Stone workshops that make worktops and cladding cut granite, marble and quartz slabs to size, mitre their edges and shape sink openings. Many do this on several machines and turn heavy slabs by hand in between. They need one five-axis CNC bridge saw that cuts in any direction, with the blade anywhere from upright to level.

Slabs arrive on edge, hanging from a crane. The saw must take them near upright and lay them flat itself. It works wet, one shift a day, in gritty slurry. It stands on an ordinary workshop floor without a foundation. The owner provides the fence.

The maker is a medium-sized builder of stone machinery. It has machining, welding, sheet-metal and assembly halls, and can call on foundries, forges, plastics moulders, printers, timber yards and drive dealers.

| Need | Target or limit |
|---|---|
| Slab | 2900 x 1800 x 30 mm; load up to 800 kg |
| Cuts | right through, straight and mitred at 45° |
| Blade (given) | 400 mm, bore 50 mm, 3000 rpm |
| Other tools (given) | G1/2 thread; up to 12 kg |
| Taking the slab | at least 75° from flat; laid down or raised within 60 s |
| Travel between cuts | at least 400 mm/s |
| Cut position | within 0.5 mm |
| Space | 6.0 m wide, 4.6 m deep, 3.5 m high |
| Mass | at most 6500 kg |
| Supply (given) | 400 V three-phase, 63 A socket, 20 kW; water at 4 bar |
| Protection | IP55 for motors and cabinet |
| Emergency stop | one at the operator's place, one at the back |
| Volume | 60 a year |
| Works cost | below EUR 40,000 |

**Design reasoning**

### What the slab asks of the machine

At 11 kW and 3000 rpm the spindle gives 35 N m, so a 400 mm blade pushes with only 35 / 0.2 = 175 N. Moving weight sizes the bridge, and lifting the slab sizes the table.

I estimate the table at 710 kg. With an 800 kg slab centred 805 mm behind a front hinge, lifting takes (6.97 + 7.85) kN x 0.805 m = 11.9 kN m.

### Choosing what moves

| Question | Chosen | Rejected, and why |
|---|---|---|
| Frame | one welded steel frame with two side walls | Concrete walls 3.2 x 1.7 x 0.25 m weigh about 3.3 t each and use up the mass limit. |
| Front-to-rear travel | bridge runs on the walls | A moving table fits the depth, but its guides lie under the slurry and carry the slab. |
| Bridge and carriage drive | rack and pinion | A 32 mm screw, 3.2 m long and pinned at its ends, whirls near 380 rpm. At 10 mm lead, 400 mm/s needs 2400. |
| Ram drive | ball screw | On the same rack drive, 4.25 kN x 0.03 m = 128 N m of the reducer's 140 would go into holding the weight. |
| Leads to the turning head | cables that twist | Slip rings for spindle power and encoder signals cost more, and two turns in all are enough. |

The rails lie on the wall tops, 1.72 m up and under bellows. The bridge travels 2000 mm over the table and 180 mm more, to park the head clear of the rising table.

### A bridge that hardly sags

The carriage, ram and head weigh about 600 kg and cross a span of 4.59 m. In a 300 x 400 x 12 box (I = 3.77e8 mm4) they add FL³/48EI = 0.15 mm of sag. The walls' 180 x 220 x 12 box would sag 0.9 mm. The ram hangs in front of the beam and twists it, which also calls for a closed section.

### Five axes, need against supply

- **Bridge and carriage:** each 8.3 N m servo gives 8.3 x 10 x 0.9 / 0.030 = 2.5 kN through its reducer and 30 mm pinion radius. The bridge, about 1600 kg with its load, has two. It needs 1.6 kN for 1 m/s², plus the cut and drag. The worst-loaded guide block, at the bridge's front with the carriage at that end, carries about 9 kN and is rated at 38.7.
- **Ram:** ram and head weigh about 4.25 kN, which on a 10 mm lead at 90% efficiency takes 7.5 N m of the servo's 11.5. The brake holds 19.6 N m. The screw is rated at 47.1 kN.
- **Swivel:** the cut asks 175 N x 0.208 m = 36 N m. The servo gives 4.8 x 121 = 581 N m before losses; I count on 350. The reducer allows 490.
- **Tilt:** about 110 kg, taken 150 mm off the axis, asks 162 N m, and a 12 kg tool adds 25. Again I count on 350; the reducer allows 412. The brake holds 8 x 121 = 968 N m. The axis turns from 0 to 90°, which takes the blade from upright to level.

The blade sits on the motor's own shaft, so no belt runs in the spray. The shaft's end has the G1/2 thread.

### Laying down 800 kg

Two 80 mm cylinders push on a lever that is 142 mm at its shortest, with the table flat. Each needs 11.9 / 2 / 0.142 = 42 kN, or 83 bar. The pack's relief valve opens at 110 bar. A counterbalance valve sits on each barrel, so a burst hose drops nothing.

The slab stands on two swing-out stops of S355, 80 x 20 mm. If one takes all 800 kg, from a slab 57 mm thick, 7850 N x 93 mm / 5333 mm³ = 137 MPa, against 345 at yield.

### Six cables and a hose through a 60 mm bore

The head turns 360° each way. From the ram's clamp to the gland in the yoke there are 1.43 m of height, so the cables twist 252° a metre. They are bought for 360. The water hose has its own swivel and takes no twist. Cable chains serve the two long axes.

### Materials and making, at 60 a year

| Pieces | Material | Process, and what it asks |
|---|---|---|
| Posts, beams, table, bridge | S235 box | sawn, welded; vents for the weld gas |
| Gussets, lugs, ram, yoke, cradle | S235 plate | laser cut, welded; stock left on faces that carry guides or drives |
| Rail and rack seats | S235 bar | welded on, then ground flat |
| Pins, bearing housing | C45 | turned |
| Hinge and tilt bushes | phosphor bronze | turned |
| Blade guard | stainless 304 | laser cut, rolled, welded |
| Ram shroud | ABS | vacuum formed; 2.6° draft |
| Table boards | pine | sawn; they are cut into and replaced |
| Pendant frame | aluminium profile, PA12 corners | sawn; printed |
| Guides, racks, servos, reducers, screw, spindle, cylinders, bellows | – | bought |

Cost decides three points. Standard box replaces castings. Each rail is pushed against a row of pins, which saves milling shoulders up to 3.8 m long. The shroud needs only a forming mould, since 60 a year would not pay for an injection tool.

### Building and reaching it

The frame is welded, ground, painted and levelled on twelve jack bolts. Rails and racks follow, then cylinders and table. The bridge comes down on its saddles and is dowelled once it is square. Carriage, ram and head follow, then covers, cabinet and pendant.

For a blade change, four knobs free the guard's cover and a hexagon key holds the shaft. A central lubricator feeds guides, racks and ball nut; the hinge, cylinder and tilt pins have grease nipples.

### Check against the brief

| Target | Verdict |
|---|---|
| Slab size | Met. The table is 3200 x 2000. In a cross cut the blade's centre stops 13 mm short of a slab edge on the stops, but 5 mm above its lowest point the blade reaches √(200² − 195²) = 44 mm further. |
| 30 mm straight | Met: 30 mm of stone and 5 of timber need 35, and a new blade reaches 40 below the nozzles as they hang. Once it wears below about 390 mm, the nozzles must be bent up. |
| 30 mm at 45° | Met: 30 mm of stone and 5 of timber need 35. With the nozzles bent up, a new blade reaches 45 mm below the guard, and 38 once its 10 mm segments have worn away, which costs 10 x 0.707 = 7 mm. For this the hub on the guard's cover ends 10 mm above the guard's edge; level with it, a blade worn below about 390 mm would miss. As it hangs, the front nozzle leaves a new blade only 1 mm to spare, so the nozzles must be bent up as the blade wears. |
| Blade, tools | Met: 400 mm blade on a 50 mm arbor at 3000 rpm, and G1/2 in the shaft's end. With a 12 kg tool the tilt needs 162 + 25 = 187 N m of 350. |
| Taking the slab | Met: 85°. Two cylinders x 5027 mm² x 489 mm = 4.9 l, at 6 l/min 49 s. |
| 400 mm/s | Met on the two long axes: 471 at the servos' rated speed. The ram does only 250, a miss if the limit covers it too, which the buyer has yet to say. It would then need a 16 mm lead and, at 7.5 x 1.6 = 12 N m, a larger servo. |
| 0.5 mm | To be tested; the bridge's sag uses 0.15. The beam's twist and the drives' backlash come on top and must be worked out first. |
| Space | Met: 4.1 m deep, 3.15 m high with the ram up, and 5.4 m wide with the pendant at the front. Swung right out to the side, the pendant would miss the width by about 30 mm; the arm's stop comes 20° short of that, which saves 605 x (1 − cos 20°) = 36 mm. A cabinet door in one piece, 1160 mm wide, would miss it by about 560 mm while it stands open. Two leaves of 575 mm save 585: 6560 − 585 = 5975 mm. They close on a middle post that unscrews to let the back plate in. |
| Mass | Met: 5500 kg, estimated. |
| Ordinary floor | Not shown. With a slab, each jack bolt carries 6300 x 9.81 / 12 = 5.2 kN on average. The highest load, and its pressure under a 20 mm tip, must be worked out; steel pads would spread it. |
| 20 kW | Met only with a lock in the control: in cutting the spindle draws about 11 / 0.88 = 12.5 kW, and the servos then need far less than their 7.7. Every drive at full load at once would draw at least 12.5 + 7.7 = 20.2 kW, so the control must bar fast travel while the blade cuts. That lock isn't in the model yet. The 2.2 kW pump runs only with the head parked. |
| Water at 4 bar | Flow at the nozzles to be tested. |
| IP55 | The spindle motor, servos and the power pack's motor are bought to it; the lubricator's motor must still be ordered to it; cabinet to be tested, with the seals of both door leaves and the joints at the post's ends. |
| Emergency stops | Met: on the pendant and behind the left wall. |
| Works cost | Not costed; a priced parts list and the hours must be set against EUR 40,000 before release. Standard box, pins for shoulders and the formed shroud serve it. |

Weak spots that stay open:

- At the bottom of its travel a new blade reaches 40 mm into the boards, and their screw heads lie about 31 mm deep. Tilted, it can reach the steel below. The control must therefore limit depth by blade diameter and tilt, a function still to be written.
- The cylinders have only 4 mm of stroke to spare at 85°. If the table jams when raised, the pack's full 160 bar would take their foot lugs just past yield. The relief valve is therefore set to 110 bar: 110 / 160 = 69% of that load, and still a third more than the 83 bar for lifting. That third must also cover friction and soaked boards, which a lift with 800 kg has to prove.
- The cables' life in twist needs a test.

design.py (build123d, millimetres) builds the pieces and their assembly, and ends with product, the parts list, where each made piece names the folder of its shop programs. Its other words: bodies: what moves as one, the first standing still; joins: how the copies of a body hold; joints: a tree, each at 0 in the pose drawn; stops: copies that meet at the end of a range; loops: pins that close a linkage; couples: gears, screws, belts and cables; cables: drawn only; order: each copy with the way it comes from, and how far; show: about six seconds of the product at work; slings: cloth or cord fast to two bodies; carries: the load of its use; yearly: how many are made in a year; spec: the ratings, loads, sizes and flows of such a product; drives: what moves each axis; tools: tool points with their payload; tolerances: datums, sizes and fits that matter, by piece. Part 1 of 7:

FILE: design.py
"""Five-axis monoblock CNC bridge saw for stone slabs: frame, Y bridge, X carriage, Z ram, C swivel, A tilt, spindle and tilting table."""

import math
from collections import namedtuple

from build123d import *


# ---------------------------------------------------------------- axes
X_AT = 10  # the carriage's place along the bridge
X_TRAVEL = 3200
X_RANGE = (-X_TRAVEL / 2 - X_AT, X_TRAVEL / 2 - X_AT)
Y_RANGE = (-660, 1520)  # 2000 over the table, and 180 more to park behind it while it tilts
Z_RANGE = (-250, 185)
TRIP, OVERRUN, Z_OVERRUN = 8, 60, 25  # past each end of these working ranges: to the limit switch, and to the buffer
X_STROKE, Y_STROKE, Z_STROKE = [(low - past, high + past) for (low, high), past in ((X_RANGE, OVERRUN), (Y_RANGE, OVERRUN), (Z_RANGE, Z_OVERRUN))]
C_RANGE = (-360, 360)
A_RANGE = (0, 90)
TABLE_RANGE = (0, 85)

# ---------------------------------------------------------------- stock and standard parts
Section = namedtuple("Section", "w h wall r")
POST = Section(180, 180, 12, 16)
BEAM = Section(180, 220, 12, 16)
TABLE_TUBE = Section(100, 100, 8, 12)
BRIDGE = Section(300, 400, 12, 24)
BRIDGE_FOOT = Section(200, 160, 12, 16)
TRAY_ARM = Section(40, 60, 4, 6)
COLUMN = Section(100, 100, 5, 8)
PENDANT_ARM = Section(60, 80, 6, 9)
GRINDING = 0.5  # stock a side on faces that carry guides
PLATE = 25 - 2 * GRINDING
RAIL_SEAT_W, RACK_SEAT_W, SEAT_T = 50, 40, 16 - GRINDING
PITCH = {3: 0.5, 4: 0.7, 5: 0.8, 6: 1, 8: 1.25, 10: 1.5, 12: 1.75, 16: 2, 20: 2.5}
CLEARANCE = {3: 3.2, 4: 4.5, 5: 5.5, 6: 6.6, 8: 9, 10: 11, 12: 13.5, 16: 17.5}
CAP, BUTTON, HEXAGON, GRUB = "ISO4762", "ISO7380", "ISO4017", "ISO4026"
CAP_HEAD = {5: 8.5, 6: 10, 8: 13, 10: 16, 12: 18, 16: 24}
LOCK_NUT = {4: (7, 5), 5: (8, 6.2), 6: (10, 7)}  # ISO 10511: across flats, height
M6_WASHER, M10_WASHER = (12, 6.4, 1.6), (20, 10.5, 2)  # ISO 7089
BUTTON_HEAD = {3: 5.7, 4: 7.6, 5: 9.5, 6: 10.5, 8: 14}
JACK_AF, JACK_HEAD, JACK_NUT = 30, 12.5, 18  # M20 hexagon bolt and nut
G12, G38 = (20.955, 1.814), (16.662, 1.337)  # ISO 228 pipe threads G1/2 and G3/8: diameter, pitch
FIT = 0.04  # comes off a spigot or journal

# Profile rail 30 with flanged blocks
RAIL_W, RAIL_H, RAIL_PITCH, RAIL_SINK = 28, 26, 80, 12
BLOCK_W, BLOCK_L, BLOCK_H, BLOCK_FLANGE, BLOCK_HOLES = 90, 97.4, 42, 16, (52, 72)
DATUM_PIN, DATUM_PITCH = (6, 20), 400  # each rail is pushed against a row of pins in place of a milled shoulder
DOWEL = (8, 30)
# Module 2 rack and pinion
MODULE, PINION_TEETH, PINION_W, PINION_HUB = 2, 30, 26, 44
TOOTH, PINION_R = math.pi * MODULE, MODULE * PINION_TEETH / 2
RACK, RACK_HOLE_Y, RACK_PITCH, RACK_SINK = 24, -13, 125, 7
RACK_DOWEL, RACK_DOWEL_IN = (6, 30), 31  # one near each end of a rack
# Servos with a 130 flange, and the planetary reducers
SERVO, SERVO_FLANGE, SERVO_SPIGOT, SERVO_PCD, SERVO_SHAFT, SERVO_SHAFT_L = 130, 12, 110, 145, 22, 55
SERVO_LENGTH = {"Rack": 165, "Z": 235, "C": 150, "A": 190}
SERVO_SOCKETS = [(28, SERVO / 2 + 20, 55), (20, SERVO / 2 + 10, 16)]  # power and encoder: diameter, reach from the axis, distance from the rear end
REDUCER_H, REDUCER_SPIGOT, REDUCER_PCD, REDUCER_SHAFT, REDUCER_SHAFT_L = 125, 80, 100, 25, 77
RACK_RATIO, HEAD_RATIO = 10, 121
DRIVE_PLATE, DRIVE_PLATE_T, DRIVE_SLOTS, DRIVE_HOLE = (174, 148), 12, (138, 114), 124
BUFFER, Z_BUFFER = (40, 50), (30, 30)  # diameter and height
SWITCH_THREAD, SWITCH_GAP = (12, 1), 2  # the limit switches look across the travel, so they stay tripped as far as the buffer
SWITCH_TUBE, SWITCH_TUBE_L, SWITCH_OUT = Section(40, 40, 4, 6), 64, 21
SWITCH_REACH = SEAT_T + BLOCK_H - SWITCH_TUBE.h - SWITCH_GAP
STOP_W, STOP_T = 100, 20
Y_STOP = (80, 15, 56)  # angle: leg, thickness, length
DISTRIBUTOR, OUTLET_STEP, OUTLET_L = (100, 20, 16), 14, 10
OIL_LINE, OIL_HOLE, DRIP_HOLE = 4, 24, 4.5

# ---------------------------------------------------------------- frame
WALL_X, FRONT_Y, REAR_Y = 2350, -650, 940
WALL_IN, WALL_OUT = WALL_X - POST.w / 2, WALL_X + POST.w / 2
MID_Y, BAY = (FRONT_Y + REAR_Y) / 2, REAR_Y - FRONT_Y - POST.h
FOOT, JACK_SPAN = (270, 330, 20), 264
ANCHOR_HOLE, ANCHOR_SPAN = 18, 226  # for M16 floor anchors
BASE_LOW = 150
BASE_Z, BASE_TOP = BASE_LOW + BEAM.h / 2, BASE_LOW + BEAM.h
POST_TOP = 1500
WALL_TOP = POST_TOP + BEAM.h
WALL_ENDS, WALL_CAP_T, END_PLATE_T = (-1030, 2200), 12, 4
TOP_BEAM_L = WALL_ENDS[1] - WALL_ENDS[0] - 2 * WALL_CAP_T
GUSSET = [(0, 0), (0, 375), (-40, 375), (-210, 55), (-210, 0)]
GUSSET_T, LIFT_HOLE, LIFT_HOLE_AT = 12, 44, (-40, 260)
WALL_PANEL, WALL_PANEL_T = [(55, POST_TOP - BASE_TOP), (55, 800), (-72, 135), (-72, 0)], 10
KNEE, KNEE_T, KNEE_STRAP_T = [(0, 0), (0, -420), (80, -420), (970, 0)], 10, 6
KNEE_GAP = POST.w - 2 * POST.r - 2 * KNEE_T
TIE_X, CYLINDER_BEAM_Y = 900, 490
GRATING, GRATING_X, LEDGE, LEDGE_T, LEDGE_Z = (550, 1400, 30), 1980, 40, 5, 345
SHELF, SHELF_Y, SHELF_Z = (310, 340, 10), 660, 300  # for the power pack
VALVE_PLATE, VALVE_Z = (10, 120, 80), 1200

# ---------------------------------------------------------------- table
TABLE_L, TABLE_W, TABLE_LOW, SLAT_T = 3200, 2000, 405, 65
TABLE_Z, SLAT_Z = TABLE_LOW + TABLE_TUBE.h / 2, TABLE_LOW + TABLE_TUBE.h
SLATS = [2] * 3 + [1] * 6 + [2] * 6 + [1] * 4  # widths from the left, in slat steps
SLAT_STEP, SLAT_GAP, SLAT_SINK, SLAT_SINK_D = TABLE_L / sum(SLATS), 7, 35, 18
TABLE_RAIL_Y, TABLE_SIDE_X = (TABLE_W - TABLE_TUBE.w) / 2, (TABLE_L - TABLE_TUBE.w) / 2
TABLE_RUNGS = (-475, 0, 475)
HINGE_X, HINGE_Y, HINGE_Z, HINGE_R = 565, -805, 335, 40
HINGE_PLATE, HINGE_PLATE_Z, HINGE_BOLTS = (180, 150, 20), 275, (132, 80)
HINGE_NUT_PLATE, PLUG_WELD = (300, 186, 20), 20  # inside the front beam
PIN, BUSH, EYE_W, LUG_T, LUG_R = 35, 41, 40, 20, 36
LUG_X = EYE_W / 2 + 1 + LUG_T / 2
PIN_GRIP = 2 * LUG_X + LUG_T + 0.5
PIN_GROOVE = (33, PIN_GRIP, PIN_GRIP + 1.6)  # DIN 471: diameter, from, to
PIN_HEAD, NIPPLE, NIPPLE_TAP, GREASE_HOLE = 6, 6, 8, 3  # DIN 71412 grease nipple
CYLINDER_FOOT, CYLINDER_EYE = (300, 80), (-420, 345)  # y, z
CYLINDER_BORE, CYLINDER_TUBE, CYLINDER_ROD, CYLINDER_CLOSED, CYLINDER_STROKE = 80, 95, 45, 760, 500
HOLDING_VALVE, VALVE_FACE, VALVE_PORTS = (50, 60, 100), 92, (75, 125)
SLAB_STOP_X, SLAB_STOP_L, SLAB_STOP_W, SLAB_STOP_T = 785, 210, 80, 20
SLAB_STOP_DOWN, SLAB_STOP_UP = -17, 90
SLAB_STOP_DROP = 20  # turned upright, it drops down its slot and locks its heel against the pocket; it is lifted to fold
POCKET, POCKET_DROP, POCKET_GAP, POCKET_T, POCKET_PLATE_T = (126, 124), 12, 22, 12, 18
SHOULDER, PIVOT_SHOULDER_L = 16, POCKET_GAP + POCKET_PLATE_T  # ISO 7379 shoulder screw, M12

# ---------------------------------------------------------------- Y axis and bridge
Y_SEAT_Z = WALL_TOP + SEAT_T
Y_RAIL_X, Y_RAIL_Y, Y_RAIL_L = 2296, 550, 2880
Y_BLOCKS, Y_DRIVE_X, Y_DRIVE_Y, Y_RACK_TEETH = (-100, 335), 2387, 460, 376
SADDLE_W, SADDLE_ENDS, SADDLE_Z = 250, (-150, 540), Y_SEAT_Z + BLOCK_H
SADDLE_TOP = SADDLE_Z + PLATE
Y_BELLOWS_H, Y_PLEAT, Y_PLEATS, BELLOWS_FRAME, CLOTH = 112, 25, 58, 6, 1
BELLOWS_STORE, CRANK_DROP = 90, 2  # the rear bellows fold up on a step behind the wall's end
Y_BELLOWS_ENDS = (WALL_ENDS[0], WALL_ENDS[1] + BELLOWS_STORE)
BELLOWS_LEDGE = ((SADDLE_W - BEAM.w) / 2, 30, 4)  # angle: width, height, thickness
Y_SWITCH_X, Y_LEAD_X, Y_LEAD_HOLE = 50, 80, 16  # from the wall's middle, and the leads' hole
SADDLE_OILER, SADDLE_OIL_Y = (60, 310), 355
Y_BUFFER_Z, END_NOTCH_Z = 1785, Y_SEAT_Z + RAIL_H + 6
BRIDGE_L, BRIDGE_FRONT, BRIDGE_LOW, BRIDGE_END_T = 4340, -25, 1620, 15
BRIDGE_Y, BRIDGE_TOP = BRIDGE_FRONT + BRIDGE.w / 2, BRIDGE_LOW + BRIDGE.h
BRIDGE_END = BRIDGE_L / 2 + BRIDGE_END_T
SOLE_STOCK = 2  # comes off the soles once the bridge is welded
SOLE, SOLE_BOLTS, BRIDGE_FOOT_L, FOOT_CAP_T = (SADDLE_W, 320, 20 - SOLE_STOCK), (95, 268), 280, 8
BRIDGE_FOOT_Z = SADDLE_TOP + SOLE[2] + BRIDGE_FOOT.h / 2
HOOD_L, HOOD_H, HOOD_T = 156, 308, 1.5
MAT, MAT_Y, MAT_TOP, MAT_BAR_H, MAT_BAR_T = (4, 555, 1265), -380, 1965, 56, 12
DRIP_TRAY = (130, 24, 4)  # angle under the bellows: width, lip, thickness

# ---------------------------------------------------------------- X axis and carriage
X_SEAT_Y, X_RACK_Z = BRIDGE_FRONT - SEAT_T, BRIDGE_TOP + SEAT_T
X_RAILS, X_RAIL_L, X_BLOCK_X, X_DRIVE_Y, X_RACK_TEETH = (1700, 1950), 3760, 160, 112, 540
X_BELLOWS = (-100, 260, 1642, 2093)  # front, rear, bottom, top
X_PLEAT, X_PLEATS = 30, 72
X_BELLOWS_SCREWS = [(-85, 1680), (-85, 2050), (235, 2078)]  # y, z
CARRIAGE_BELLOWS_SCREWS, BELLOWS_EAR = [(-113, 1680), (-113, 2050), (273, 2078)], 25
BELLOWS_GUIDE, BELLOWS_GUIDE_Y = (10, 42), 243
CARRIAGE_BACK = X_SEAT_Y - BLOCK_H
CARRIAGE_FRONT = CARRIAGE_BACK - PLATE
CARRIAGE_W, TOWER_W, CARRIAGE_LOW, CARRIAGE_TOP, CARRIAGE_SIDE_T = 432, 340, 1642, 2495, 10
CARRIAGE_SHELF, CARRIAGE_SHELF_Z = (CARRIAGE_W, 285, 20), X_RACK_Z + BLOCK_H + PLATE
RIB_X, RIB_T, RIB_TOP = 120, 15, 150
STRIKER, STRIKER_Z, X_BUFFER_Y = (120, 50, 50), 1820, BRIDGE_FRONT - SWITCH_OUT
X_LEAD_Z = STRIKER_Z + 75
BLOCK_SINK = (18, 11)  # the X blocks' screws lie under the Z bellows: counterbore and its depth
DISTRIBUTOR_Z, OIL_CROSSING, SHELF_OIL_Y, X_DRIP = (2450, 2410), -85, 30, -95  # behind and in front of the carriage plate
DECK_T = 10
DECK = [(-140, 4), (235, 4), (235, 55), (140, 55), (140, 180), (40, 280), (40, 775), (-140, 775)]
OILER_X, OILER_Y, OILER_Z, OILER_BOWL, OILER_SHELF_T = 292, 5, 2428, 102, 8
OILER_COLLAR = (108, 40)  # the bowl's screw ring

# ---------------------------------------------------------------- cable chains
CHAIN_W, CHAIN_H, CHAIN_SIDE, CHAIN_PITCH, CHAIN_R = 124, 60, 10, 64, 150
TRAY = (190, 40, 3)  # channel: width, height, thickness
X_CHAIN_Y, Y_CHAIN_X, CHAIN_FOOT_T, LEFT_CHAIN_RISER = 605, 2575, 10, 40
CHAIN_ARM = (300, 120, 8)
CHAIN_ARM_Z = BRIDGE_FOOT_Z + BRIDGE_FOOT.h / 2
X_TRAY_L, Y_TRAY_L, X_TRAY_ARMS, Y_TRAY_ARMS = 4300, 1300, 1200, 800
X_TRAY_X, DUCT_Y, DUCT_L, DUCT_CLAMPS = -70, 385, 3900, (-1700, -900, -100, 700, 1500)
Chain = namedtuple("Chain", "upper lower drop")  # lengths of the two runs, and the height between their ends
X_CHAIN, LEFT_CHAIN, RIGHT_CHAIN = Chain(1340, 1408, 460), Chain(384, 832, 300), Chain(832, 448, 300)

# ---------------------------------------------------------------- Z axis and ram
Z_RAIL_X, Z_RAIL_L, Z_BLOCKS = 120, 1040, (1825, 2250)
RAM_BACK = CARRIAGE_FRONT - BLOCK_H
RAM_IN = RAM_BACK - PLATE
RAM_W, RAM_BOX, RAM_SIDE_T, RAM_LOW, RAM_TOP, RAM_FOOT_L = 400, 360, 12, 1410, 2580, 350
RAM_GAP, BULKHEAD_L, BULKHEAD_T = RAM_BOX - 2 * RAM_SIDE_T, 148, 20
RAM_TIE, RAM_TIE_Y, RAM_TIE_Z = (RAM_GAP, 10, 140), -440, 1800
SCREW_Y, SCREW_D, SCREW_LEAD, JOURNAL, SCREW_END = -245, 32, 10, 25, 20
NUT_D, NUT_L, NUT_FLANGE, NUT_FLANGE_T, NUT_PCD, NUT_HOLES = 50, 90, 80, 12, 65, (0, 45, 135, 180, 225, 315)
NUT_BRACKET, NUT_SEAT, NUT_Z = (100, 180 - PLATE, 60), NUT_D + 0.5, 2075
NUT_FOOT_H, NUT_SCREWS_Z = 145, CARRIAGE_SHELF_Z + 30
UPPER_BULKHEAD_Z = NUT_Z - Z_STROKE[0] + Z_BUFFER[1]
LOWER_BULKHEAD_Z = NUT_Z - NUT_BRACKET[2] - Z_STROKE[1] - Z_BUFFER[1] - BULKHEAD_T
BEARING, BEARING_W, BEARING_RACE, BALL_BAND = 52, 15, 33.6, 46  # 7205 and 6205
HOUSING, HOUSING_FLANGE, HOUSING_PCD, HOUSING_T, HOUSING_CAP_T, HOUSING_LIP = 82, 122, 100, 18, 10, 45
HOUSING_Z = UPPER_BULKHEAD_Z + BULKHEAD_T
SCREW_TOP, SCREW_LOW = HOUSING_Z + HOUSING_T - 2 * BEARING_W, LOWER_BULKHEAD_Z + 17
Z_SERVO_Z, COUPLING_GAP = UPPER_BULKHEAD_Z + 170, 14
Z_BUFFER_Y, Z_SWITCHES = -192, (NUT_Z - Z_RANGE[0] + TRIP, NUT_Z - NUT_BRACKET[2] - Z_RANGE[1] - TRIP)
CLAMP, CLAMP_WINDOW = (120, PLATE, 44), (96, 36)  # one at each end of the cables' free bow
DECK_POST, DECK_POST_AT, RAM_POST_X, RAM_POST_TOP = (CLAMP[0], 170, 8), (-24, 334), 55, 2793

# ---------------------------------------------------------------- shroud and Z bellows
SHROUD_T, SHROUD_LOW, SHROUD_DRAFT, SHROUD_R = 3.4, 1380, 2.6, 30  # drawn from hot sheet, so its sides have draft
GASKET, GASKET_Z, WASHER_T = (3, PLATE, 1020), 1935, 2
SHROUD_HALF = RAM_W / 2 + GASKET[0] + SHROUD_T
SHROUD_FRONT = [(384, -80), (334, 650), (214, 1345)]  # depth at three heights
BAND_FRONT = [(408, -80), (358, 650), (215, 1460)]
BAND_TIP, BAND_KNEE, BAND_HALF, CAP_HALF, BAND_R, BAND_ROOT = 40, 350, 152, 134, 13, 9  # at the back; the draft narrows them toward the front
SHROUD_SCREWS = (1470, 1780, 2090, 2400)
Z_BELLOWS, Z_PLEAT, Z_PLEATS = (RAM_LOW, 1765), 10, 44  # round both rails, from the ram's foot up to the lower blocks
CURTAIN, CURTAIN_PLEAT, CURTAIN_PLEATS = (2070, 2450), 25, 14  # down each side of the upper blocks
Z_FRAME, Z_FRAME_SCREW_Y = (38, 12), 14  # flat bar

# ---------------------------------------------------------------- head
HEAD_Y, A_Z, SPINDLE_Z, SPINDLE_Y = -340, 1020, 980, -518
SWIVEL_FLANGE, SWIVEL_FLANGE_T, SWIVEL_PCD, SWIVEL_SPIGOT, SWIVEL_OUT, SWIVEL_OUT_PCD = 250, 20, 226, 200, 170, 136
SWIVEL_DROP, SWIVEL_PILOT, SWIVEL_PILOT_H, SWIVEL_BORE, SWIVEL_OFFSET, SWIVEL_CASE_H, SWIVEL_H = 40, 100, 6, 60, 100, 55, 80
TILT_FLANGE, TILT_FLANGE_T, TILT_PCD, TILT_SPIGOT, TILT_OUT, TILT_OUT_PCD, TILT_PILOT, TILT_H = 180, 15, 162, 140, 115, 80, 50, 66
YOKE_W, YOKE_L, YOKE_TOP, YOKE_BAND, CHEEK_R, YOKE_FRONT_T = 390, 340, RAM_LOW - SWIVEL_DROP, 120, 100, 10
YOKE_FRONT_H = 90  # the guard passes under it as far as the tilt's stop
HOSE_HOLE, LEAD_HOLE, CHEEK_HOLE = (-60, 262), (0, 165), 36  # in the right cheek: y, z from the tilt axis, and their diameter
CRADLE_W, CRADLE_L, CRADLE_T, UPRIGHT_R = 326, 230, 20 - 2 * GRINDING, 60
PIVOT_FLANGE, PIVOT_FLANGE_T, PIVOT_SEAT, PIVOT_PCD = 100, 12, 50, 76
TILT_STOP, TILT_STOP_R, TILT_STOP_ANGLE, TILT_OVERRUN = (25, 40), 76, 30, 2
TILT_SWITCH_R, TILT_SWITCHES = 80, (169, 261)  # the left upright's edge passes them one degree beyond each end
SWIVEL_SWITCH, HEAD_SWITCH_TAIL, SWITCH_HOLE = (-140, 60), 20, (-40, 285)
MOTOR_R, MOTOR_L, MOTOR_FOOT, MOTOR_FOOT_T, MOTOR_BOLTS, MOTOR_PCD = 95, 420, 105, 15, (224, 170), 150
ARBOR, ARBOR_THREAD, ARBOR_COLLAR, FLANGE, FLANGE_T = 50, 36, 10, 150, 19
ARBOR_NUT, ARBOR_NUT_COLLAR, TOOL_THREAD_L = (55, 20), (78, 6), 16
BLADE, BLADE_CORE, BLADE_KERF, BLADE_SEGMENTS = 400, 2.4, 3.4, 28  # cuts 40 deep, 105 with the nozzles bent up, and at 45 degrees 35, or 45 with them bent up; the guard takes up to 450
GUARD_R, GUARD_W, GUARD_LOW, GUARD_BACK_T, GUARD_T, GUARD_COVER_T = 264, 60, -90, 4, 2, 3
GUARD_NOSE, GUARD_HEEL, FLAP_LEAN = (-314, -18), (150, -20), 14
GUARD_POST, GUARD_KNOBS = 16, [(-154, 188), (154, 188), (242, 15), (-299, -58)]
GUARD_HANDLE_X, GUARD_HANDLE_Z, GUARD_HANDLE_SPAN = 113, 122, 106
GUARD_RAYS, HUB_R, HUB_H, HUB_DROP, HUB_LOW = (17, 90, 163), 75, 18, 2, GUARD_LOW + 10  # the hub ends above the guard's edge, for mitres with a worn blade
FLAP, FLAP_STRIP = (170, 210, 5), (54, 24, 3)
MANIFOLD, MANIFOLD_AT = (40, 60, 50), (290, 2)
MANIFOLD_OUT = 45  # its ports from the guard's back: the hose passes in front of the laser's fan
LASER_AT, LASER_ANGLE, LASER_D, LASER_CLAMP = (300, 165), -55, 25, (30, 45, 50)
BEAD, BEAD_PITCH = 24, 15  # jointed coolant hose
FRONT_NOZZLE = [(0, 0, 16), (-8, -16, 42), (-40, -54, 24), (-85, -84, -10), (-140, -105, -20), (-200, -111, -24)]  # its run from the manifold's front, aimed at the blade
REAR_NOZZLE = [(0, -16, 0), (-12, -62, -24), (-60, -100, -56), (-115, -112, -46)]  # and from its underside
TILT_COVER = dict(length=263, top=215, low=-128, top_length=186, front_knee=-20, rear_knee=85)
TILT_COVER_T, TILT_COVER_SCREWS = 1.5, (50, 150)
TILT_CLOCK = 37  # turns the servo's plugs into the cover's lower rear corner
ANGLED_PLUGS = [(106, 55), (132, 45)]  # power and encoder: the outlet's distance from the servo's axis, and its length

# ---------------------------------------------------------------- the leads' way through the swivel
TORSION_CABLE = "robot cable, PUR sheath, rated for torsion of +-360 degrees a metre"
Lead = namedtuple("Lead", "d spot above slack")  # its places from the C axis: in twist guide and gland, at the hose swivel, and in the slack bend over that
HEAD_LEADS = {
    "hose": Lead(22, (5, -13), (25, 0), None),
    "spindle": Lead(16, (-16, 0), (-12, -11), (85, -48)),
    "A power": Lead(10, (17, 5), (55, 3), (53, -30)),
    "A encoder": Lead(7, (-2, 13), (-10, 5), (48, -36)),
    "earth": Lead(6, (-16, 15), (-22, 12), (-5, -35)),
    "laser": Lead(4, (-19, -14), (-17, -21), (21, -48)),
    "tilt switches": Lead(4, (-12, -20), (-12, -23), (50, -47)),
}
SLACK_Z = 2690
TWIST_GUIDE = (63, 57, 940)  # IEC 61386 conduit: outside, bore, length
GUIDE_BACK = HEAD_Y + TWIST_GUIDE[0] / 2  # it lies against both bulkheads, on the C axis
PIPE_CLIP_W, PIPE_CLIP_T, PIPE_CLIP_EAR, PIPE_CLIP_HOLE, DRIVER_HOLE = 20, 2, 25, 15, 26  # the ear's end and its hole count from the pipe's side
HOSE_SWIVEL, HOSE_STEM, FERRULE, WATER_WAY = (40, 60), 20, (26, 40), 13
GLAND_GRIP, GLAND_T, GLAND_DRAIN = 0.5, 20, 2  # the hose has play in its hole, so that it stays open and drips drain
GLAND_PLATE, GLAND_PLATE_T, GLAND_MOUTH, GLAND_PCD, GLAND_CLOCK = 106, 6, 64, 120, 22.5  # it nests between the heads of the yoke's screws

# ---------------------------------------------------------------- cabinet and pendant
CABINET, CABINET_Y, CABINET_Z = (256, 1200, 1464), -140, 885
CABINET_T, LID_T, DOOR_D, DOOR_T, DOOR_RIM, DOOR_HINGE, SEAL_T = 2, 3, 20, 1.5, 34, 10, 6
DOOR_GAP, CABINET_POST, POST_LUG = 10, (100, 20), (84, 50, 6)  # between the door's two leaves; the post's width and depth; the lugs that hold its ends
CABINET_BAR, CABINET_BOLTS, CABINET_BOLTS_Y = (12, 940, 50), (420, 1300), 80
BACKPLATE, BACKPLATE_GAP, BACKPLATE_STUDS, BACKPLATE_STUD = (1060, 1360, 6), 15, (490, 1200), (30, 10, 20)  # the stand-offs' body, thread and its length
EARTH_AT = (420, -620)
ENTRY, ENTRY_Y = (70, 200), 420  # cable entry in the roof
PLUG_AT, PLUG_D = (2620, 1150), 110  # IEC 60309, 63 A, five pins
FAN, FAN_HOLE, FAN_SCREWS, FAN_Z = 204, 170, 176, 500
DEVICES = {  # width, height, depth, and places across and up the back plate
    "Servo drive": (75, 180, 170, [(-200 + 90 * k, 380) for k in (0, 1, 2, 4, 5)]),
    "Z drive": (75, 180, 170, [(70, 380)]),
    "Inverter": (200, 320, 190, [(-400, 330)]),
    "Braking resistor": (200, 60, 60, [(-330, 620)]),
    "Motion controller": (260, 150, 60, [(60, 20)]),
    "Power supply": (65, 125, 115, [(-170, 20)]),
    "Safety relay": (45, 100, 115, [(-270, -250)]),
    "Contactor": (55, 90, 100, [(-440, -30), (-360, -30)]),
    "Breaker": (75, 130, 70, [(-440, -250)]),
    "Inverter breaker": (54, 90, 70, [(-185, -250)]),
    "Servo breaker": (54, 90, 70, [(-125, -250)]),
    "Pump starter": (45, 170, 130, [(-68, -250)]),
    "Terminal strip": (400, 50, 45, [(150, -450)]),
}
DEVICE_EAR, DEVICE_EAR_T = 16, 4
STATION, STATION_Z = (68, 68, 53), 1000  # the second emergency stop, behind the left wall
BOARD, BOARD_PITCH, BOARD_AT, STANDOFF = (150, 90, 1.6), (70, 80), (380, 20), 10
COLUMN_X, COLUMN_LOW, COLUMN_BRACKET_L, COLUMN_CAP_T = 2540, 1660, 160, 15
SWING_AT, SWING_FLANGE = (2400, -850), 110
PENDANT, PENDANT_AT, PENDANT_TOP, PENDANT_TURN = (440, 160, 666), (2250, -1436), 1930, -26
PROFILE, PROFILE_WALL, PROFILE_CHAMFER, PANEL_T, PANEL_Y, PANEL_LAP = 45, 4, 10, 3, 72, 5
TENON, TENON_SCREW, INSERT = (100, 32), 18, (7, 6, 10)
COUPLING_BOLTS, COUPLING_T, ELBOW_LOW, ARM_Z, ARM_IN, ARM_BORE = 84, 10, 120, 230, 45, 40
ELBOW_LID = (58, 104)
SCREEN, SCREEN_Z, READOUT, READOUT_AT = (318, 288), 55, (84, 44), (116, 245)
SCREEN_GLASS, READOUT_GLASS = (262, 218), (50, 18)
SWIVEL_NUT_PLATE, HATCH = (104, 126, 8), (330, 550)
BUTTON_STEP, BUTTON_TOP, BUTTON_HOLE = 56, -128, 22.3  # IEC 60947-5-1 hole
CONTROLS = [
    ["Selector"] * 5 + ["Emergency stop"],
    ["Selector"] * 5 + ["Feed knob"],
    ["Green button", "Red button", "Green button", "Yellow button", "Green button", "Yellow button"],
]
HANDLE_OUT = 45
KEY_TRAY, KEY_TRAY_L, KEY_TRAY_Y, KEY_TRAY_DROP = Section(190, 42, 3, 10), 384, -185, 52
TRAY_END_T, TRAY_ARM_H, TRAY_SCREWS = 18, 30, 80

# ================================================================ where each copy stands
X, Y, Z = Vector(1, 0, 0), Vector(0, 1, 0), Vector(0, 0, 1)
SIDES = (-1, 1)
FLIP = Rot(180, 0, 0)


def at(origin, z=Z, x=None):
    """A place with its z axis, and if it matters its x axis."""
    return Location(Plane(origin, x_dir=x, z_dir=z))


def across(x, y, z):
    """The place of a section that lies along the bridge."""
    return at((x, y, z), X, Y)


def lengthwise(x, y, z):
    """The place of a section that runs from front to rear."""
    return at((x, y, z), Y, -X)


def row(count, step):
    return [(k - (count - 1) / 2) * step for k in range(count)]


def corners(dx, dy):
    return [(i * dx / 2, j * dy / 2) for i in SIDES for j in SIDES]


def polar(r, angle):
    return r * math.cos(math.radians(angle)), r * math.sin(math.radians(angle))


def ring(pcd, count, start=45):
    return [polar(pcd / 2, start + 360 * k / count) for k in range(count)]


def rail_holes(length):
    return [(x, 0) for x in row(math.ceil(length / RAIL_PITCH), RAIL_PITCH)]


def rack_holes(teeth):
    return [(x, RACK_HOLE_Y) for x in row(round(teeth * TOOTH / RACK_PITCH), RACK_PITCH)]


def on(piece, points, z=0, turn=Location()):
    """Places on every copy of a piece, or on a list of places, given in their own coordinates."""
    return [place * Pos(x, y, z) * turn for place in (PLACE[piece] if isinstance(piece, str) else piece) for x, y in points]


def chain_pins(chain):
    """A cable chain's pivots from its moving end, at the origin, out along +x, round the bend and back to its fixed end."""
    sag, links = chain.drop - 2 * CHAIN_R, round(chain.upper / CHAIN_PITCH)
    upper = [(chain.upper * k / links, -sag * (max(k - 1, 0) / (links - 1)) ** 2) for k in range(links)]
    bend = [(chain.upper + x, CHAIN_R - chain.drop + y) for x, y in (polar(CHAIN_R, 90 - 180 * k / 7) for k in range(7))]
    return upper + bend + [(chain.upper - CHAIN_PITCH * k, -chain.drop) for k in range(chain.lower // CHAIN_PITCH + 1)]


def nozzle_run(points, start):
    """The centre line of a jointed hose that leaves the manifold toward start."""
    return Edge.make_spline([Vector(p) for p in points], [start, (Vector(points[-1]) - Vector(points[-2])).normalized()])


CENTRE = [(0, 0)]
WALLS = [s * WALL_X for s in SIDES]
HINGES = [s * HINGE_X for s in SIDES]
FEET = [(x, y) for y in (FRONT_Y, REAR_Y) for x in WALLS] + [(0, FRONT_Y), (0, REAR_Y)]
CYLINDER_WAY = Vector(0, *CYLINDER_EYE) - Vector(0, *CYLINDER_FOOT)
CYLINDER_OUT = CYLINDER_WAY.length - CYLINDER_CLOSED
Y_STOPS = [end + travel + s * (END_PLATE_T + BUFFER[1]) for s, end, travel in zip(SIDES, SADDLE_ENDS, Y_STROKE)]
Y_SWITCHES = [(side * (WALL_X - s * Y_SWITCH_X), end + travel + s * TRIP) for side in SIDES for s, end, travel in zip(SIDES, SADDLE_ENDS, Y_RANGE)]
WALL_FACES, BELLOWS_FACES = ([at((x, y, WALL_TOP), s * Y, -s * X) for x in WALLS for s, y in zip(SIDES, ends)] for ends in (WALL_ENDS, Y_BELLOWS_ENDS))
X_BELLOWS_L = [BRIDGE_L / 2 - s * X_AT - CARRIAGE_W / 2 - CARRIAGE_SIDE_T for s in SIDES]
Y_BELLOWS_L = [abs(wall - saddle) - END_PLATE_T for wall, saddle in zip(Y_BELLOWS_ENDS, SADDLE_ENDS)]
X_CHAIN_Z = CARRIAGE_TOP + DECK_T + CHAIN_H / 2
Y_CHAIN_Z = (CHAIN_ARM_Z - LEFT_CHAIN_RISER - CHAIN_H / 2, CHAIN_ARM_Z + CHAIN_ARM[2] + CHAIN_H / 2)
X_TRAY_Z = X_CHAIN_Z - X_CHAIN.drop - CHAIN_H / 2 - TRAY[2]
Y_TRAYS = [
    (s * Y_CHAIN_X, BRIDGE_Y + s * (chain.upper - chain.lower + Y_TRAY_L / 2 - 50), z - chain.drop - CHAIN_H / 2 - TRAY[2])
    for s, z, chain in zip(SIDES, Y_CHAIN_Z, (LEFT_CHAIN, RIGHT_CHAIN))
]
X_TRAY_ARM_L, Y_TRAY_ARM_L = X_CHAIN_Y + TRAY[0] / 2 - BRIDGE_FRONT - BRIDGE.w, Y_CHAIN_X + TRAY[0] / 2 - WALL_OUT
CHAINS = {"X cable chain": X_CHAIN, "Left cable chain": LEFT_CHAIN, "Right cable chain": RIGHT_CHAIN}
SCREW_AXIS = Pos(X_AT, SCREW_Y, 0)
TILT_AXIS = Pos(X_AT, HEAD_Y, A_Z)
SPINDLE = at((X_AT, SPINDLE_Y, SPINDLE_Z), -Y, X)  # on the motor's face: x to the right, y up, z toward the blade
GUARD = SPINDLE * Pos(0, 0, GUARD_BACK_T)
CRADLE_Z = SPINDLE_Z + MOTOR_FOOT - A_Z
BLADE_AT = ARBOR_COLLAR + FLANGE_T
CABINET_AT = Pos(WALL_OUT + CABINET_BAR[0], CABINET_Y, CABINET_Z)
BACKPLATE_AT = CABINET_AT * across(CABINET_T + BACKPLATE_GAP + BACKPLATE[2], 0, 0)
DOOR = ((CABINET[1] - 4 * DOOR_HINGE - DOOR_GAP) / 2, CABINET[2] - 24)  # each of its two leaves
DOORWAY = (CABINET[1] - 4 * DOOR_HINGE - 2 * DOOR_RIM, DOOR[1] - 2 * DOOR_RIM)
DOOR_HINGES = [CABINET_AT * Pos(CABINET[0] + LID_T + DOOR_HINGE, s * (CABINET[1] / 2 - DOOR_HINGE), z) for s in SIDES[::-1] for z in row(3, 560)]
BOARD_HOLES = [(x, y) for x in row(3, BOARD_PITCH[0]) for y in row(2, BOARD_PITCH[1])]
STUD_HOLES = [(x, y) for x in row(3, BACKPLATE_STUDS[0]) for y in row(2, BACKPLATE_STUDS[1])]
CONSOLE = Pos(*PENDANT_AT, PENDANT_TOP - PENDANT[2] / 2) * Rot(0, 0, PENDANT_TURN)
PANEL = CONSOLE * at((0, -PANEL_Y - PANEL_T / 2, 0), -Y, X)
FRAME_X, FRAME_Z = (PENDANT[0] - PROFILE) / 2, (PENDANT[2] - PROFILE) / 2
OPENING = (PENDANT[0] - 2 * PROFILE, PENDANT[2] - 2 * PROFILE)
ARM_WAY = Vector(*PENDANT_AT) - Vector(*SWING_AT)
CONTROL_SPOTS = [(name, (x, BUTTON_TOP - BUTTON_STEP * k)) for k, line in enumerate(CONTROLS) for name, x in zip(line, row(len(line), BUTTON_STEP))]

PLACE = {
    # frame
    "Foot plate": [Pos(x, y, 0) for x, y in FEET],
    "Post": [at((x, y, (POST_TOP + FOOT[2]) / 2), Z, -X) for x, y in FEET[:4]],
    "Middle leg": [at((x, y, (BASE_LOW + FOOT[2]) / 2), Z, -X) for x, y in FEET[4:]],
    "Front beam": [across(0, FRONT_Y, BASE_Z)],
    "Rear beam": [across(0, REAR_Y, BASE_Z)],
    "Tie beam": [lengthwise(x, MID_Y, BASE_Z) for x in (*WALLS, -TIE_X, TIE_X)],
    "Cylinder beam": [across(0, CYLINDER_BEAM_Y, BASE_Z)],
    "Base lug": [across(x + s * LUG_X, *CYLINDER_FOOT) for x in HINGES for s in SIDES],
    "Top beam": [lengthwise(x, sum(WALL_ENDS) / 2, POST_TOP + BEAM.h / 2) for x in WALLS],
    "Top beam cap": [at((x, y, POST_TOP + BEAM.h / 2), -s * Y, s * X) for x in WALLS for s, y in zip(SIDES, WALL_ENDS)],
    "Gusset": [at((s * WALL_IN, y + k * (POST.h / 2 - POST.r - GUSSET_T / 2), BASE_TOP), -s * Y, s * X) for y in (FRONT_Y, REAR_Y) for s in SIDES for k in SIDES],
    "Wall panel": [at((s * WALL_X, MID_Y, BASE_TOP), -s * Y, s * X) for s in SIDES],
    "Knee plate": [across(x + s * (KNEE_GAP + KNEE_T) / 2, REAR_Y + POST.h / 2, POST_TOP) for x in WALLS for s in SIDES],
    "Knee strap": [across(x, REAR_Y + POST.h / 2, POST_TOP) for x in WALLS],
    "Ledge": [at((GRATING_X, MID_Y - s * BAY / 2, LEDGE_Z), -s * X, s * Y) for s in SIDES],
    "Grating": [Pos(GRATING_X, MID_Y, LEDGE_Z)],
    "Pack shelf": [Pos(WALL_OUT + SHELF[0] / 2, SHELF_Y, SHELF_Z)],
    "Valve plate": [at((-WALL_OUT - VALVE_PLATE[0], REAR_Y, VALVE_Z), -X, -Y)],
    "Station plate": [at((-WALL_X, REAR_Y + POST.h / 2 + VALVE_PLATE[0], STATION_Z), Y, -X)],
    "Cabinet bar": [CABINET_AT * Pos(-CABINET_BAR[0] / 2, CABINET_BOLTS_Y, z) for z in row(2, CABINET_BOLTS[1])],
    "Column bracket": [across(WALL_OUT + COLUMN_BRACKET_L / 2, SWING_AT[1], COLUMN_LOW - COLUMN.h / 2)],
    "Column": [at((COLUMN_X, SWING_AT[1], (COLUMN_LOW + PENDANT_TOP - COLUMN_CAP_T) / 2), Z, -X)],
    "Column cap": [Pos(*SWING_AT, PENDANT_TOP)],
    "Wall end plate": WALL_FACES[::2],
    "Rear end plate": [across(x, WALL_ENDS[1], WALL_TOP) for x in WALLS],
    "Bellows ledge": [at((x + s * BEAM.w / 2, sum(WALL_ENDS) / 2, WALL_TOP), s * Y, s * X) for x in WALLS for s in SIDES],
    "Switch bracket": [lengthwise(x, y, WALL_TOP + SWITCH_TUBE.h / 2) for x, y in Y_SWITCHES],
    "Y stop": [at((x, y, Y_BUFFER_Z), -s * Y, s * X) for x in WALLS for s, y in zip(SIDES, Y_STOPS)],
    "Y rail": [at((s * Y_RAIL_X, Y_RAIL_Y, Y_SEAT_Z), Z, Y) for s in SIDES],
    "Y rack": [at((s * (Y_DRIVE_X - PINION_R), Y_DRIVE_Y + round(sum(Y_RANGE) / 2 / TOOTH) * TOOTH, Y_SEAT_Z), Z, -s * Y) for s in SIDES],
    "Y tray": [at(p, s * Y, -s * X) for s, p in zip(SIDES, Y_TRAYS)],
    "Y tray arm": [across(math.copysign(WALL_OUT + Y_TRAY_ARM_L / 2, x), y + dy, z - TRAY_ARM.h / 2) for x, y, z in Y_TRAYS for dy in row(2, Y_TRAY_ARMS)],
    # table
    "Hinge plate": [at((x, FRONT_Y - BEAM.w / 2, HINGE_PLATE_Z), -Y, X) for x in HINGES],
    "Hinge nut plate": [at((x, FRONT_Y - BEAM.w / 2 + BEAM.wall, BASE_Z), -Y, X) for x in HINGES],
    "Hinge cheek": [across(x + s * LUG_X, HINGE_Y, HINGE_Z) for x in HINGES for s in SIDES],
    "Hinge lug": [across(x, HINGE_Y, HINGE_Z) for x in HINGES],
    "Rod lug": [across(x + s * LUG_X, *CYLINDER_EYE) for x in HINGES for s in SIDES],
    "Pin": [across(x - LUG_X - LUG_T / 2, *p) for p in ((HINGE_Y, HINGE_Z), CYLINDER_FOOT, CYLINDER_EYE) for x in HINGES],
    "Cylinder barrel": [at((x, *CYLINDER_FOOT), CYLINDER_WAY, X) for x in HINGES],
    "Table front rail": [across(0, -TABLE_RAIL_Y, TABLE_Z)],
    "Table rear rail": [across(0, TABLE_RAIL_Y, TABLE_Z)],
    "Table spar": [lengthwise(x, 0, TABLE_Z) for x in (-TABLE_SIDE_X, *HINGES, TABLE_SIDE_X)],
    "Table side rung": [across(s * (HINGE_X + TABLE_SIDE_X) / 2, y, TABLE_Z) for s in SIDES for y in TABLE_RUNGS],
    "Table middle rung": [across(0, y, TABLE_Z) for y in TABLE_RUNGS],
    "Wide slat": [Pos((sum(SLATS[:k]) + n / 2) * SLAT_STEP - TABLE_L / 2, 0, SLAT_Z) for k, n in enumerate(SLATS) if n == 2],
    "Narrow slat": [Pos((sum(SLATS[:k]) + n / 2) * SLAT_STEP - TABLE_L / 2, 0, SLAT_Z) for k, n in enumerate(SLATS) if n == 1],
    "Pocket spacer": [at((s * SLAB_STOP_X, -TABLE_W / 2 - POCKET_T, TABLE_Z), -Y, X) for s in SIDES],
    # bridge
    "Y block": [at((s * Y_RAIL_X, y, Y_SEAT_Z), Z, Y) for s in SIDES for y in Y_BLOCKS],
    "Left saddle": [Pos(-WALL_X, sum(SADDLE_ENDS) / 2, SADDLE_Z)],
    "Right saddle": [Pos(WALL_X, sum(SADDLE_ENDS) / 2, SADDLE_Z)],
    "Saddle end plate": [at((x, y, WALL_TOP), s * Y, -s * X) for x in WALLS for s, y in zip(SIDES, SADDLE_ENDS)],
    "Reducer": [Pos(s * Y_DRIVE_X, Y_DRIVE_Y, SADDLE_TOP + DRIVE_PLATE_T) for s in SIDES] + [Pos(X_AT, X_DRIVE_Y, CARRIAGE_SHELF_Z + DRIVE_PLATE_T)],
    "Drive hood": [Pos(x, SADDLE_ENDS[1] - 2 - HOOD_L / 2, SADDLE_TOP) for x in WALLS],
    "Bridge beam": [across(0, BRIDGE_Y, BRIDGE_LOW + BRIDGE.h / 2)],
    "Left bridge end": [across(-BRIDGE_END, BRIDGE_Y, BRIDGE_FOOT_Z)],
    "Right bridge end": [across(BRIDGE_L / 2, BRIDGE_Y, BRIDGE_FOOT_Z)],
    "Bridge foot": [at((s * (BRIDGE_END + BRIDGE_FOOT_L / 2), BRIDGE_Y, BRIDGE_FOOT_Z), -s * X, -s * Y) for s in SIDES],
    "Bridge foot cap": [at((s * (BRIDGE_END + BRIDGE_FOOT_L), BRIDGE_Y, BRIDGE_FOOT_Z), s * X, s * Y) for s in SIDES],
    "Bridge sole": [Pos(x, BRIDGE_Y, SADDLE_TOP) for x in WALLS],
    "Chain arm": [at((s * Y_CHAIN_X, BRIDGE_Y, CHAIN_ARM_Z), Z, s * X) for s in SIDES],
    "Drip tray": [across(0, X_BELLOWS[0] - 6, BRIDGE_LOW - DRIP_TRAY[2])],
    "Bellows guide": [across(0, BELLOWS_GUIDE_Y, BRIDGE_TOP + BELLOWS_GUIDE[1] / 2)],
    "X stop": [at((s * (X_TRAVEL / 2 + OVERRUN + STRIKER[0] / 2 + BUFFER[1]), X_BUFFER_Y, STRIKER_Z), -s * X, -s * Z) for s in SIDES],
    "X rail": [at((0, X_SEAT_Y, z), -Y, X) for z in X_RAILS],
    "X rack": [Pos(X_AT - 1.5 * TOOTH, X_DRIVE_Y - PINION_R, X_RACK_Z)],
    "X tray": [across(X_TRAY_X, X_CHAIN_Y, X_TRAY_Z)],
    "Cable duct": [across(0, DUCT_Y, X_TRAY_Z)],
    "X tray arm": [across(x, BRIDGE_FRONT + BRIDGE.w, X_TRAY_Z) for x in row(4, X_TRAY_ARMS)],
    "Splash mat": [across(-BRIDGE_END, MAT_Y, MAT_TOP - MAT_BAR_H / 2)],
    "Folding bellows X left": [across(-BRIDGE_L / 2, X_BELLOWS[0], X_BELLOWS[3])],
    "Folding bellows X right": [across(BRIDGE_L / 2 - X_BELLOWS_L[1], X_BELLOWS[0], X_BELLOWS[3])],
    "Folding bellows Y front": [lengthwise(x, WALL_ENDS[0], WALL_TOP) for x in WALLS],
    "Folding bellows Y rear": [lengthwise(x, SADDLE_ENDS[1] + END_PLATE_T, WALL_TOP) for x in WALLS],
    "Bridge bellows frame": [across(s * (BRIDGE_L - BELLOWS_FRAME) / 2, X_BELLOWS[0], X_BELLOWS[3]) for s in SIDES],
    "Carriage bellows frame": [across(X_AT + s * (CARRIAGE_W / 2 + CARRIAGE_SIDE_T + BELLOWS_FRAME / 2), X_BELLOWS[0], X_BELLOWS[3]) for s in SIDES],
    "Wall bellows frame": [lengthwise(x, y - s * BELLOWS_FRAME / 2, WALL_TOP) for x in WALLS for s, y in zip(SIDES, Y_BELLOWS_ENDS)],
    "Saddle bellows frame": [lengthwise(x, y + s * (END_PLATE_T + BELLOWS_FRAME / 2), WALL_TOP) for x in WALLS for s, y in zip(SIDES, SADDLE_ENDS)],
    "X cable chain": [at((X_AT - 50, X_CHAIN_Y, X_CHAIN_Z), Y, -X)],
    "Left cable chain": [at((-Y_CHAIN_X, BRIDGE_Y, Y_CHAIN_Z[0]), -X, -Y)],
    "Right cable chain": [across(Y_CHAIN_X, BRIDGE_Y, Y_CHAIN_Z[1])],
    # carriage
    "X block": [at((X_AT + s * X_BLOCK_X, X_SEAT_Y, z), -Y, X) for z in X_RAILS for s in SIDES],
    "Z block": [at((X_AT + s * Z_RAIL_X, RAM_BACK, z), Y, Z) for s in SIDES for z in Z_BLOCKS],
    "Carriage plate": [at((X_AT, CARRIAGE_BACK, CARRIAGE_LOW), -Y, X)],
    "Carriage shelf": [Pos(X_AT, CARRIAGE_BACK + CARRIAGE_SHELF[1] / 2, CARRIAGE_SHELF_Z)],
    "Carriage rib": [across(X_AT + s * RIB_X, CARRIAGE_BACK, CARRIAGE_SHELF_Z) for s in SIDES],
    "Carriage side": [across(X_AT + s * (CARRIAGE_W + CARRIAGE_SIDE_T) / 2, X_BELLOWS[0], X_BELLOWS[3]) for s in SIDES],
    "Striker": [Pos(X_AT, CARRIAGE_BACK + STRIKER[1] / 2, STRIKER_Z)],
    "Deck": [Pos(X_AT, CARRIAGE_FRONT, CARRIAGE_TOP)],
    "Deck post": [lengthwise(X_AT + DECK_POST_AT[0], DECK_POST_AT[1], CARRIAGE_TOP + DECK_T + DECK_POST[1] / 2)],
    "Lubricator": [Pos(X_AT + OILER_X, OILER_Y, OILER_Z)],
    "Junction box": [Pos(X_AT + 225, CARRIAGE_FRONT + 27, CARRIAGE_TOP + DECK_T)],
    "Ball nut": [SCREW_AXIS * Pos(0, 0, NUT_Z)],
    "Nut bracket foot": [at((X_AT, CARRIAGE_FRONT, NUT_Z - NUT_BRACKET[2] + NUT_FOOT_H / 2), -Y, X)],
    "Oil distributor": [Pos(s * (WALL_X + SADDLE_OILER[0]), SADDLE_OILER[1], SADDLE_TOP) for s in SIDES] + [
        at((X_AT, CARRIAGE_BACK, DISTRIBUTOR_Z[0]), Y, X), at((X_AT, CARRIAGE_FRONT, DISTRIBUTOR_Z[1]), -Y, -X)],
    # ram
    "Z rail": [at((X_AT + s * Z_RAIL_X, RAM_BACK, RAM_TOP - Z_RAIL_L / 2), Y, Z) for s in SIDES],
    "Ram plate": [at((X_AT, RAM_BACK, RAM_LOW), -Y, X)],
    "Ram foot": [Pos(X_AT, HEAD_Y, RAM_LOW)],
    "Ram side": [across(X_AT + s * (RAM_BOX - RAM_SIDE_T) / 2, RAM_IN, RAM_LOW) for s in SIDES],

    "Ram tie": [Pos(X_AT, RAM_TIE_Y, RAM_TIE_Z)],
    "Lower bulkhead": [SCREW_AXIS * Pos(0, 0, LOWER_BULKHEAD_Z)],
    "Upper bulkhead": [SCREW_AXIS * Pos(0, 0, UPPER_BULKHEAD_Z)],
    "Ram top": [SCREW_AXIS * Pos(0, 0, Z_SERVO_Z - BULKHEAD_T)],
    "Ball screw": [SCREW_AXIS * Pos(0, 0, SCREW_TOP)],
    "Bearing housing": [SCREW_AXIS * Pos(0, 0, HOUSING_Z)],
    "Bearing cap": [SCREW_AXIS * Pos(0, 0, HOUSING_Z + HOUSING_T)],
    "Thrust bearing inner": [SCREW_AXIS * Pos(0, 0, SCREW_TOP + k * BEARING_W) for k in (0, 1)],
    "Foot bearing inner": [SCREW_AXIS * Pos(0, 0, SCREW_LOW - BEARING_W)],
    "Screw circlip": [SCREW_AXIS * Pos(0, 0, SCREW_LOW - BEARING_W - 1.2)],
    "Coupling": [SCREW_AXIS * Pos(0, 0, Z_SERVO_Z - SERVO_SHAFT_L - COUPLING_GAP / 2)],
    "Z rotor": [SCREW_AXIS * Pos(0, 0, Z_SERVO_Z)],
    "Z servo": [SCREW_AXIS * Pos(0, 0, Z_SERVO_Z) * Rot(0, 0, 180)],
    "Shroud gasket": [Pos(X_AT + s * (RAM_W + GASKET[0]) / 2, RAM_IN + GASKET[1] / 2, GASKET_Z) for s in SIDES],
    "Folding bellows Z": [Pos(X_AT, RAM_BACK, Z_BELLOWS[0])],
    "Ram bellows frame": [Pos(X_AT, RAM_BACK + Z_FRAME[0] / 2, Z_BELLOWS[0] + Z_FRAME[1] / 2)],
    "Slide bellows frame": [Pos(X_AT, RAM_BACK, Z_BELLOWS[1] - Z_FRAME[1] / 2)],
    "Folding bellows Z side": [at((X_AT + s * RAM_W / 2, RAM_BACK + BLOCK_H / 2, CURTAIN[0]), Z, s * X) for s in SIDES],
    "Curtain foot": [at((X_AT + s * CARRIAGE_W / 2, RAM_BACK + Z_FRAME_SCREW_Y, CURTAIN[0] + Z_FRAME[1] / 2), s * Z, s * X) for s in SIDES],
    "Curtain head": [Pos(X_AT + s * (RAM_W - CURTAIN_PLEAT) / 2, RAM_BACK + Z_FRAME[0] / 2, CURTAIN[1] - Z_FRAME[1] / 2) for s in SIDES],
    "Shroud": [Pos(X_AT, RAM_BACK, SHROUD_LOW)],
    "Twist guide": [Pos(X_AT, HEAD_Y, RAM_LOW + SWIVEL_CASE_H)],
    "Guide clip": [at((X_AT, GUIDE_BACK, z + BULKHEAD_T / 2), -Y, X) for z in (LOWER_BULKHEAD_Z, UPPER_BULKHEAD_Z)],
    "Hose swivel clip": [at((X_AT + HEAD_LEADS["hose"].above[0], RAM_IN - BULKHEAD_L, Z_SERVO_Z - BULKHEAD_T / 2), -Y, X)],
    # head
    "C servo": [Pos(X_AT + SWIVEL_OFFSET, HEAD_Y, RAM_LOW + SWIVEL_H)],
    "Yoke top": [Pos(X_AT, HEAD_Y, YOKE_TOP)],
    "Yoke gland": [Pos(X_AT, HEAD_Y, YOKE_TOP - SWIVEL_PILOT_H)],
    "Gland plate": [Pos(X_AT, HEAD_Y, YOKE_TOP - PLATE) * Rot(0, 0, GLAND_CLOCK)],
    "Yoke front": [Pos(X_AT, HEAD_Y - (YOKE_L - YOKE_FRONT_T) / 2, YOKE_TOP - PLATE)],
    "Left cheek": [TILT_AXIS * across(-YOKE_W / 2, 0, 0)],
    "Right cheek": [TILT_AXIS * across(YOKE_W / 2 - PLATE, 0, 0)],
    "Tilt output": [TILT_AXIS * across(YOKE_W / 2, 0, 0)],
    "Tilt reducer": [TILT_AXIS * across(YOKE_W / 2, 0, 0) * Rot(0, 0, TILT_CLOCK)],
    "A servo": [TILT_AXIS * across(YOKE_W / 2 + TILT_H, 0, 0) * Rot(0, 0, 180 + TILT_CLOCK)],
    "Front tilt cover": [TILT_AXIS * Pos(YOKE_W / 2, 0, 0)],
    "Cradle plate": [TILT_AXIS * Pos(0, 0, CRADLE_Z)],
    "Left upright": [TILT_AXIS * across((CRADLE_T - CRADLE_W) / 2, 0, 0)],
    "Right upright": [TILT_AXIS * across((CRADLE_W - CRADLE_T) / 2, 0, 0)],
    "Tilt stop": [TILT_AXIS * at((CRADLE_T - CRADLE_W / 2, *polar(TILT_STOP_R, TILT_STOP_ANGLE)), -X)],
    "Spindle motor": [SPINDLE],
    "Inner flange": [SPINDLE * Pos(0, 0, BLADE_AT) * FLIP],
    "Blade": [SPINDLE * Pos(0, 0, BLADE_AT + BLADE_CORE / 2)],
    "Outer flange": [SPINDLE * Pos(0, 0, BLADE_AT + BLADE_CORE)],
    "Arbor nut": [SPINDLE * Pos(0, 0, BLADE_AT + BLADE_CORE + FLANGE_T)],
    "Guard rim": [GUARD],
    "Guard cover": [GUARD * Pos(0, 0, GUARD_W)],
    "Hub band": [GUARD * Pos(0, -HUB_DROP, GUARD_W + GUARD_COVER_T)],
    "Splash flap": [GUARD * Pos(*GUARD_NOSE, GUARD_W / 2) * Rot(0, 0, -FLAP_LEAN) * at((0, -22, 0), -X, Z)],
    "Manifold": [GUARD * Pos(*MANIFOLD_AT, MANIFOLD_OUT)],
    "Laser clamp": [GUARD * Pos(*LASER_AT, LASER_CLAMP[2] / 2) * Rot(0, 0, LASER_ANGLE)],
    # cabinet
    "Cabinet body": [CABINET_AT],
    "Cabinet lid": [CABINET_AT * Pos(0, 0, z) for z in (-CABINET[2] / 2 - LID_T, CABINET[2] / 2)],
    "Cabinet front": [CABINET_AT * across(CABINET[0], 0, 0)],
    "Cabinet post": [CABINET_AT * Pos(CABINET[0] + LID_T, 0, 0)],
    "Post lug": [CABINET_AT * at((CABINET[0], 0, s * DOORWAY[1] / 2), -X, s * Y) for s in SIDES],
    "Door": [CABINET_AT * at((CABINET[0] + LID_T + DOOR_D, s * (DOOR[0] + DOOR_GAP) / 2, 0), X, -s * Y) for s in SIDES[::-1]],
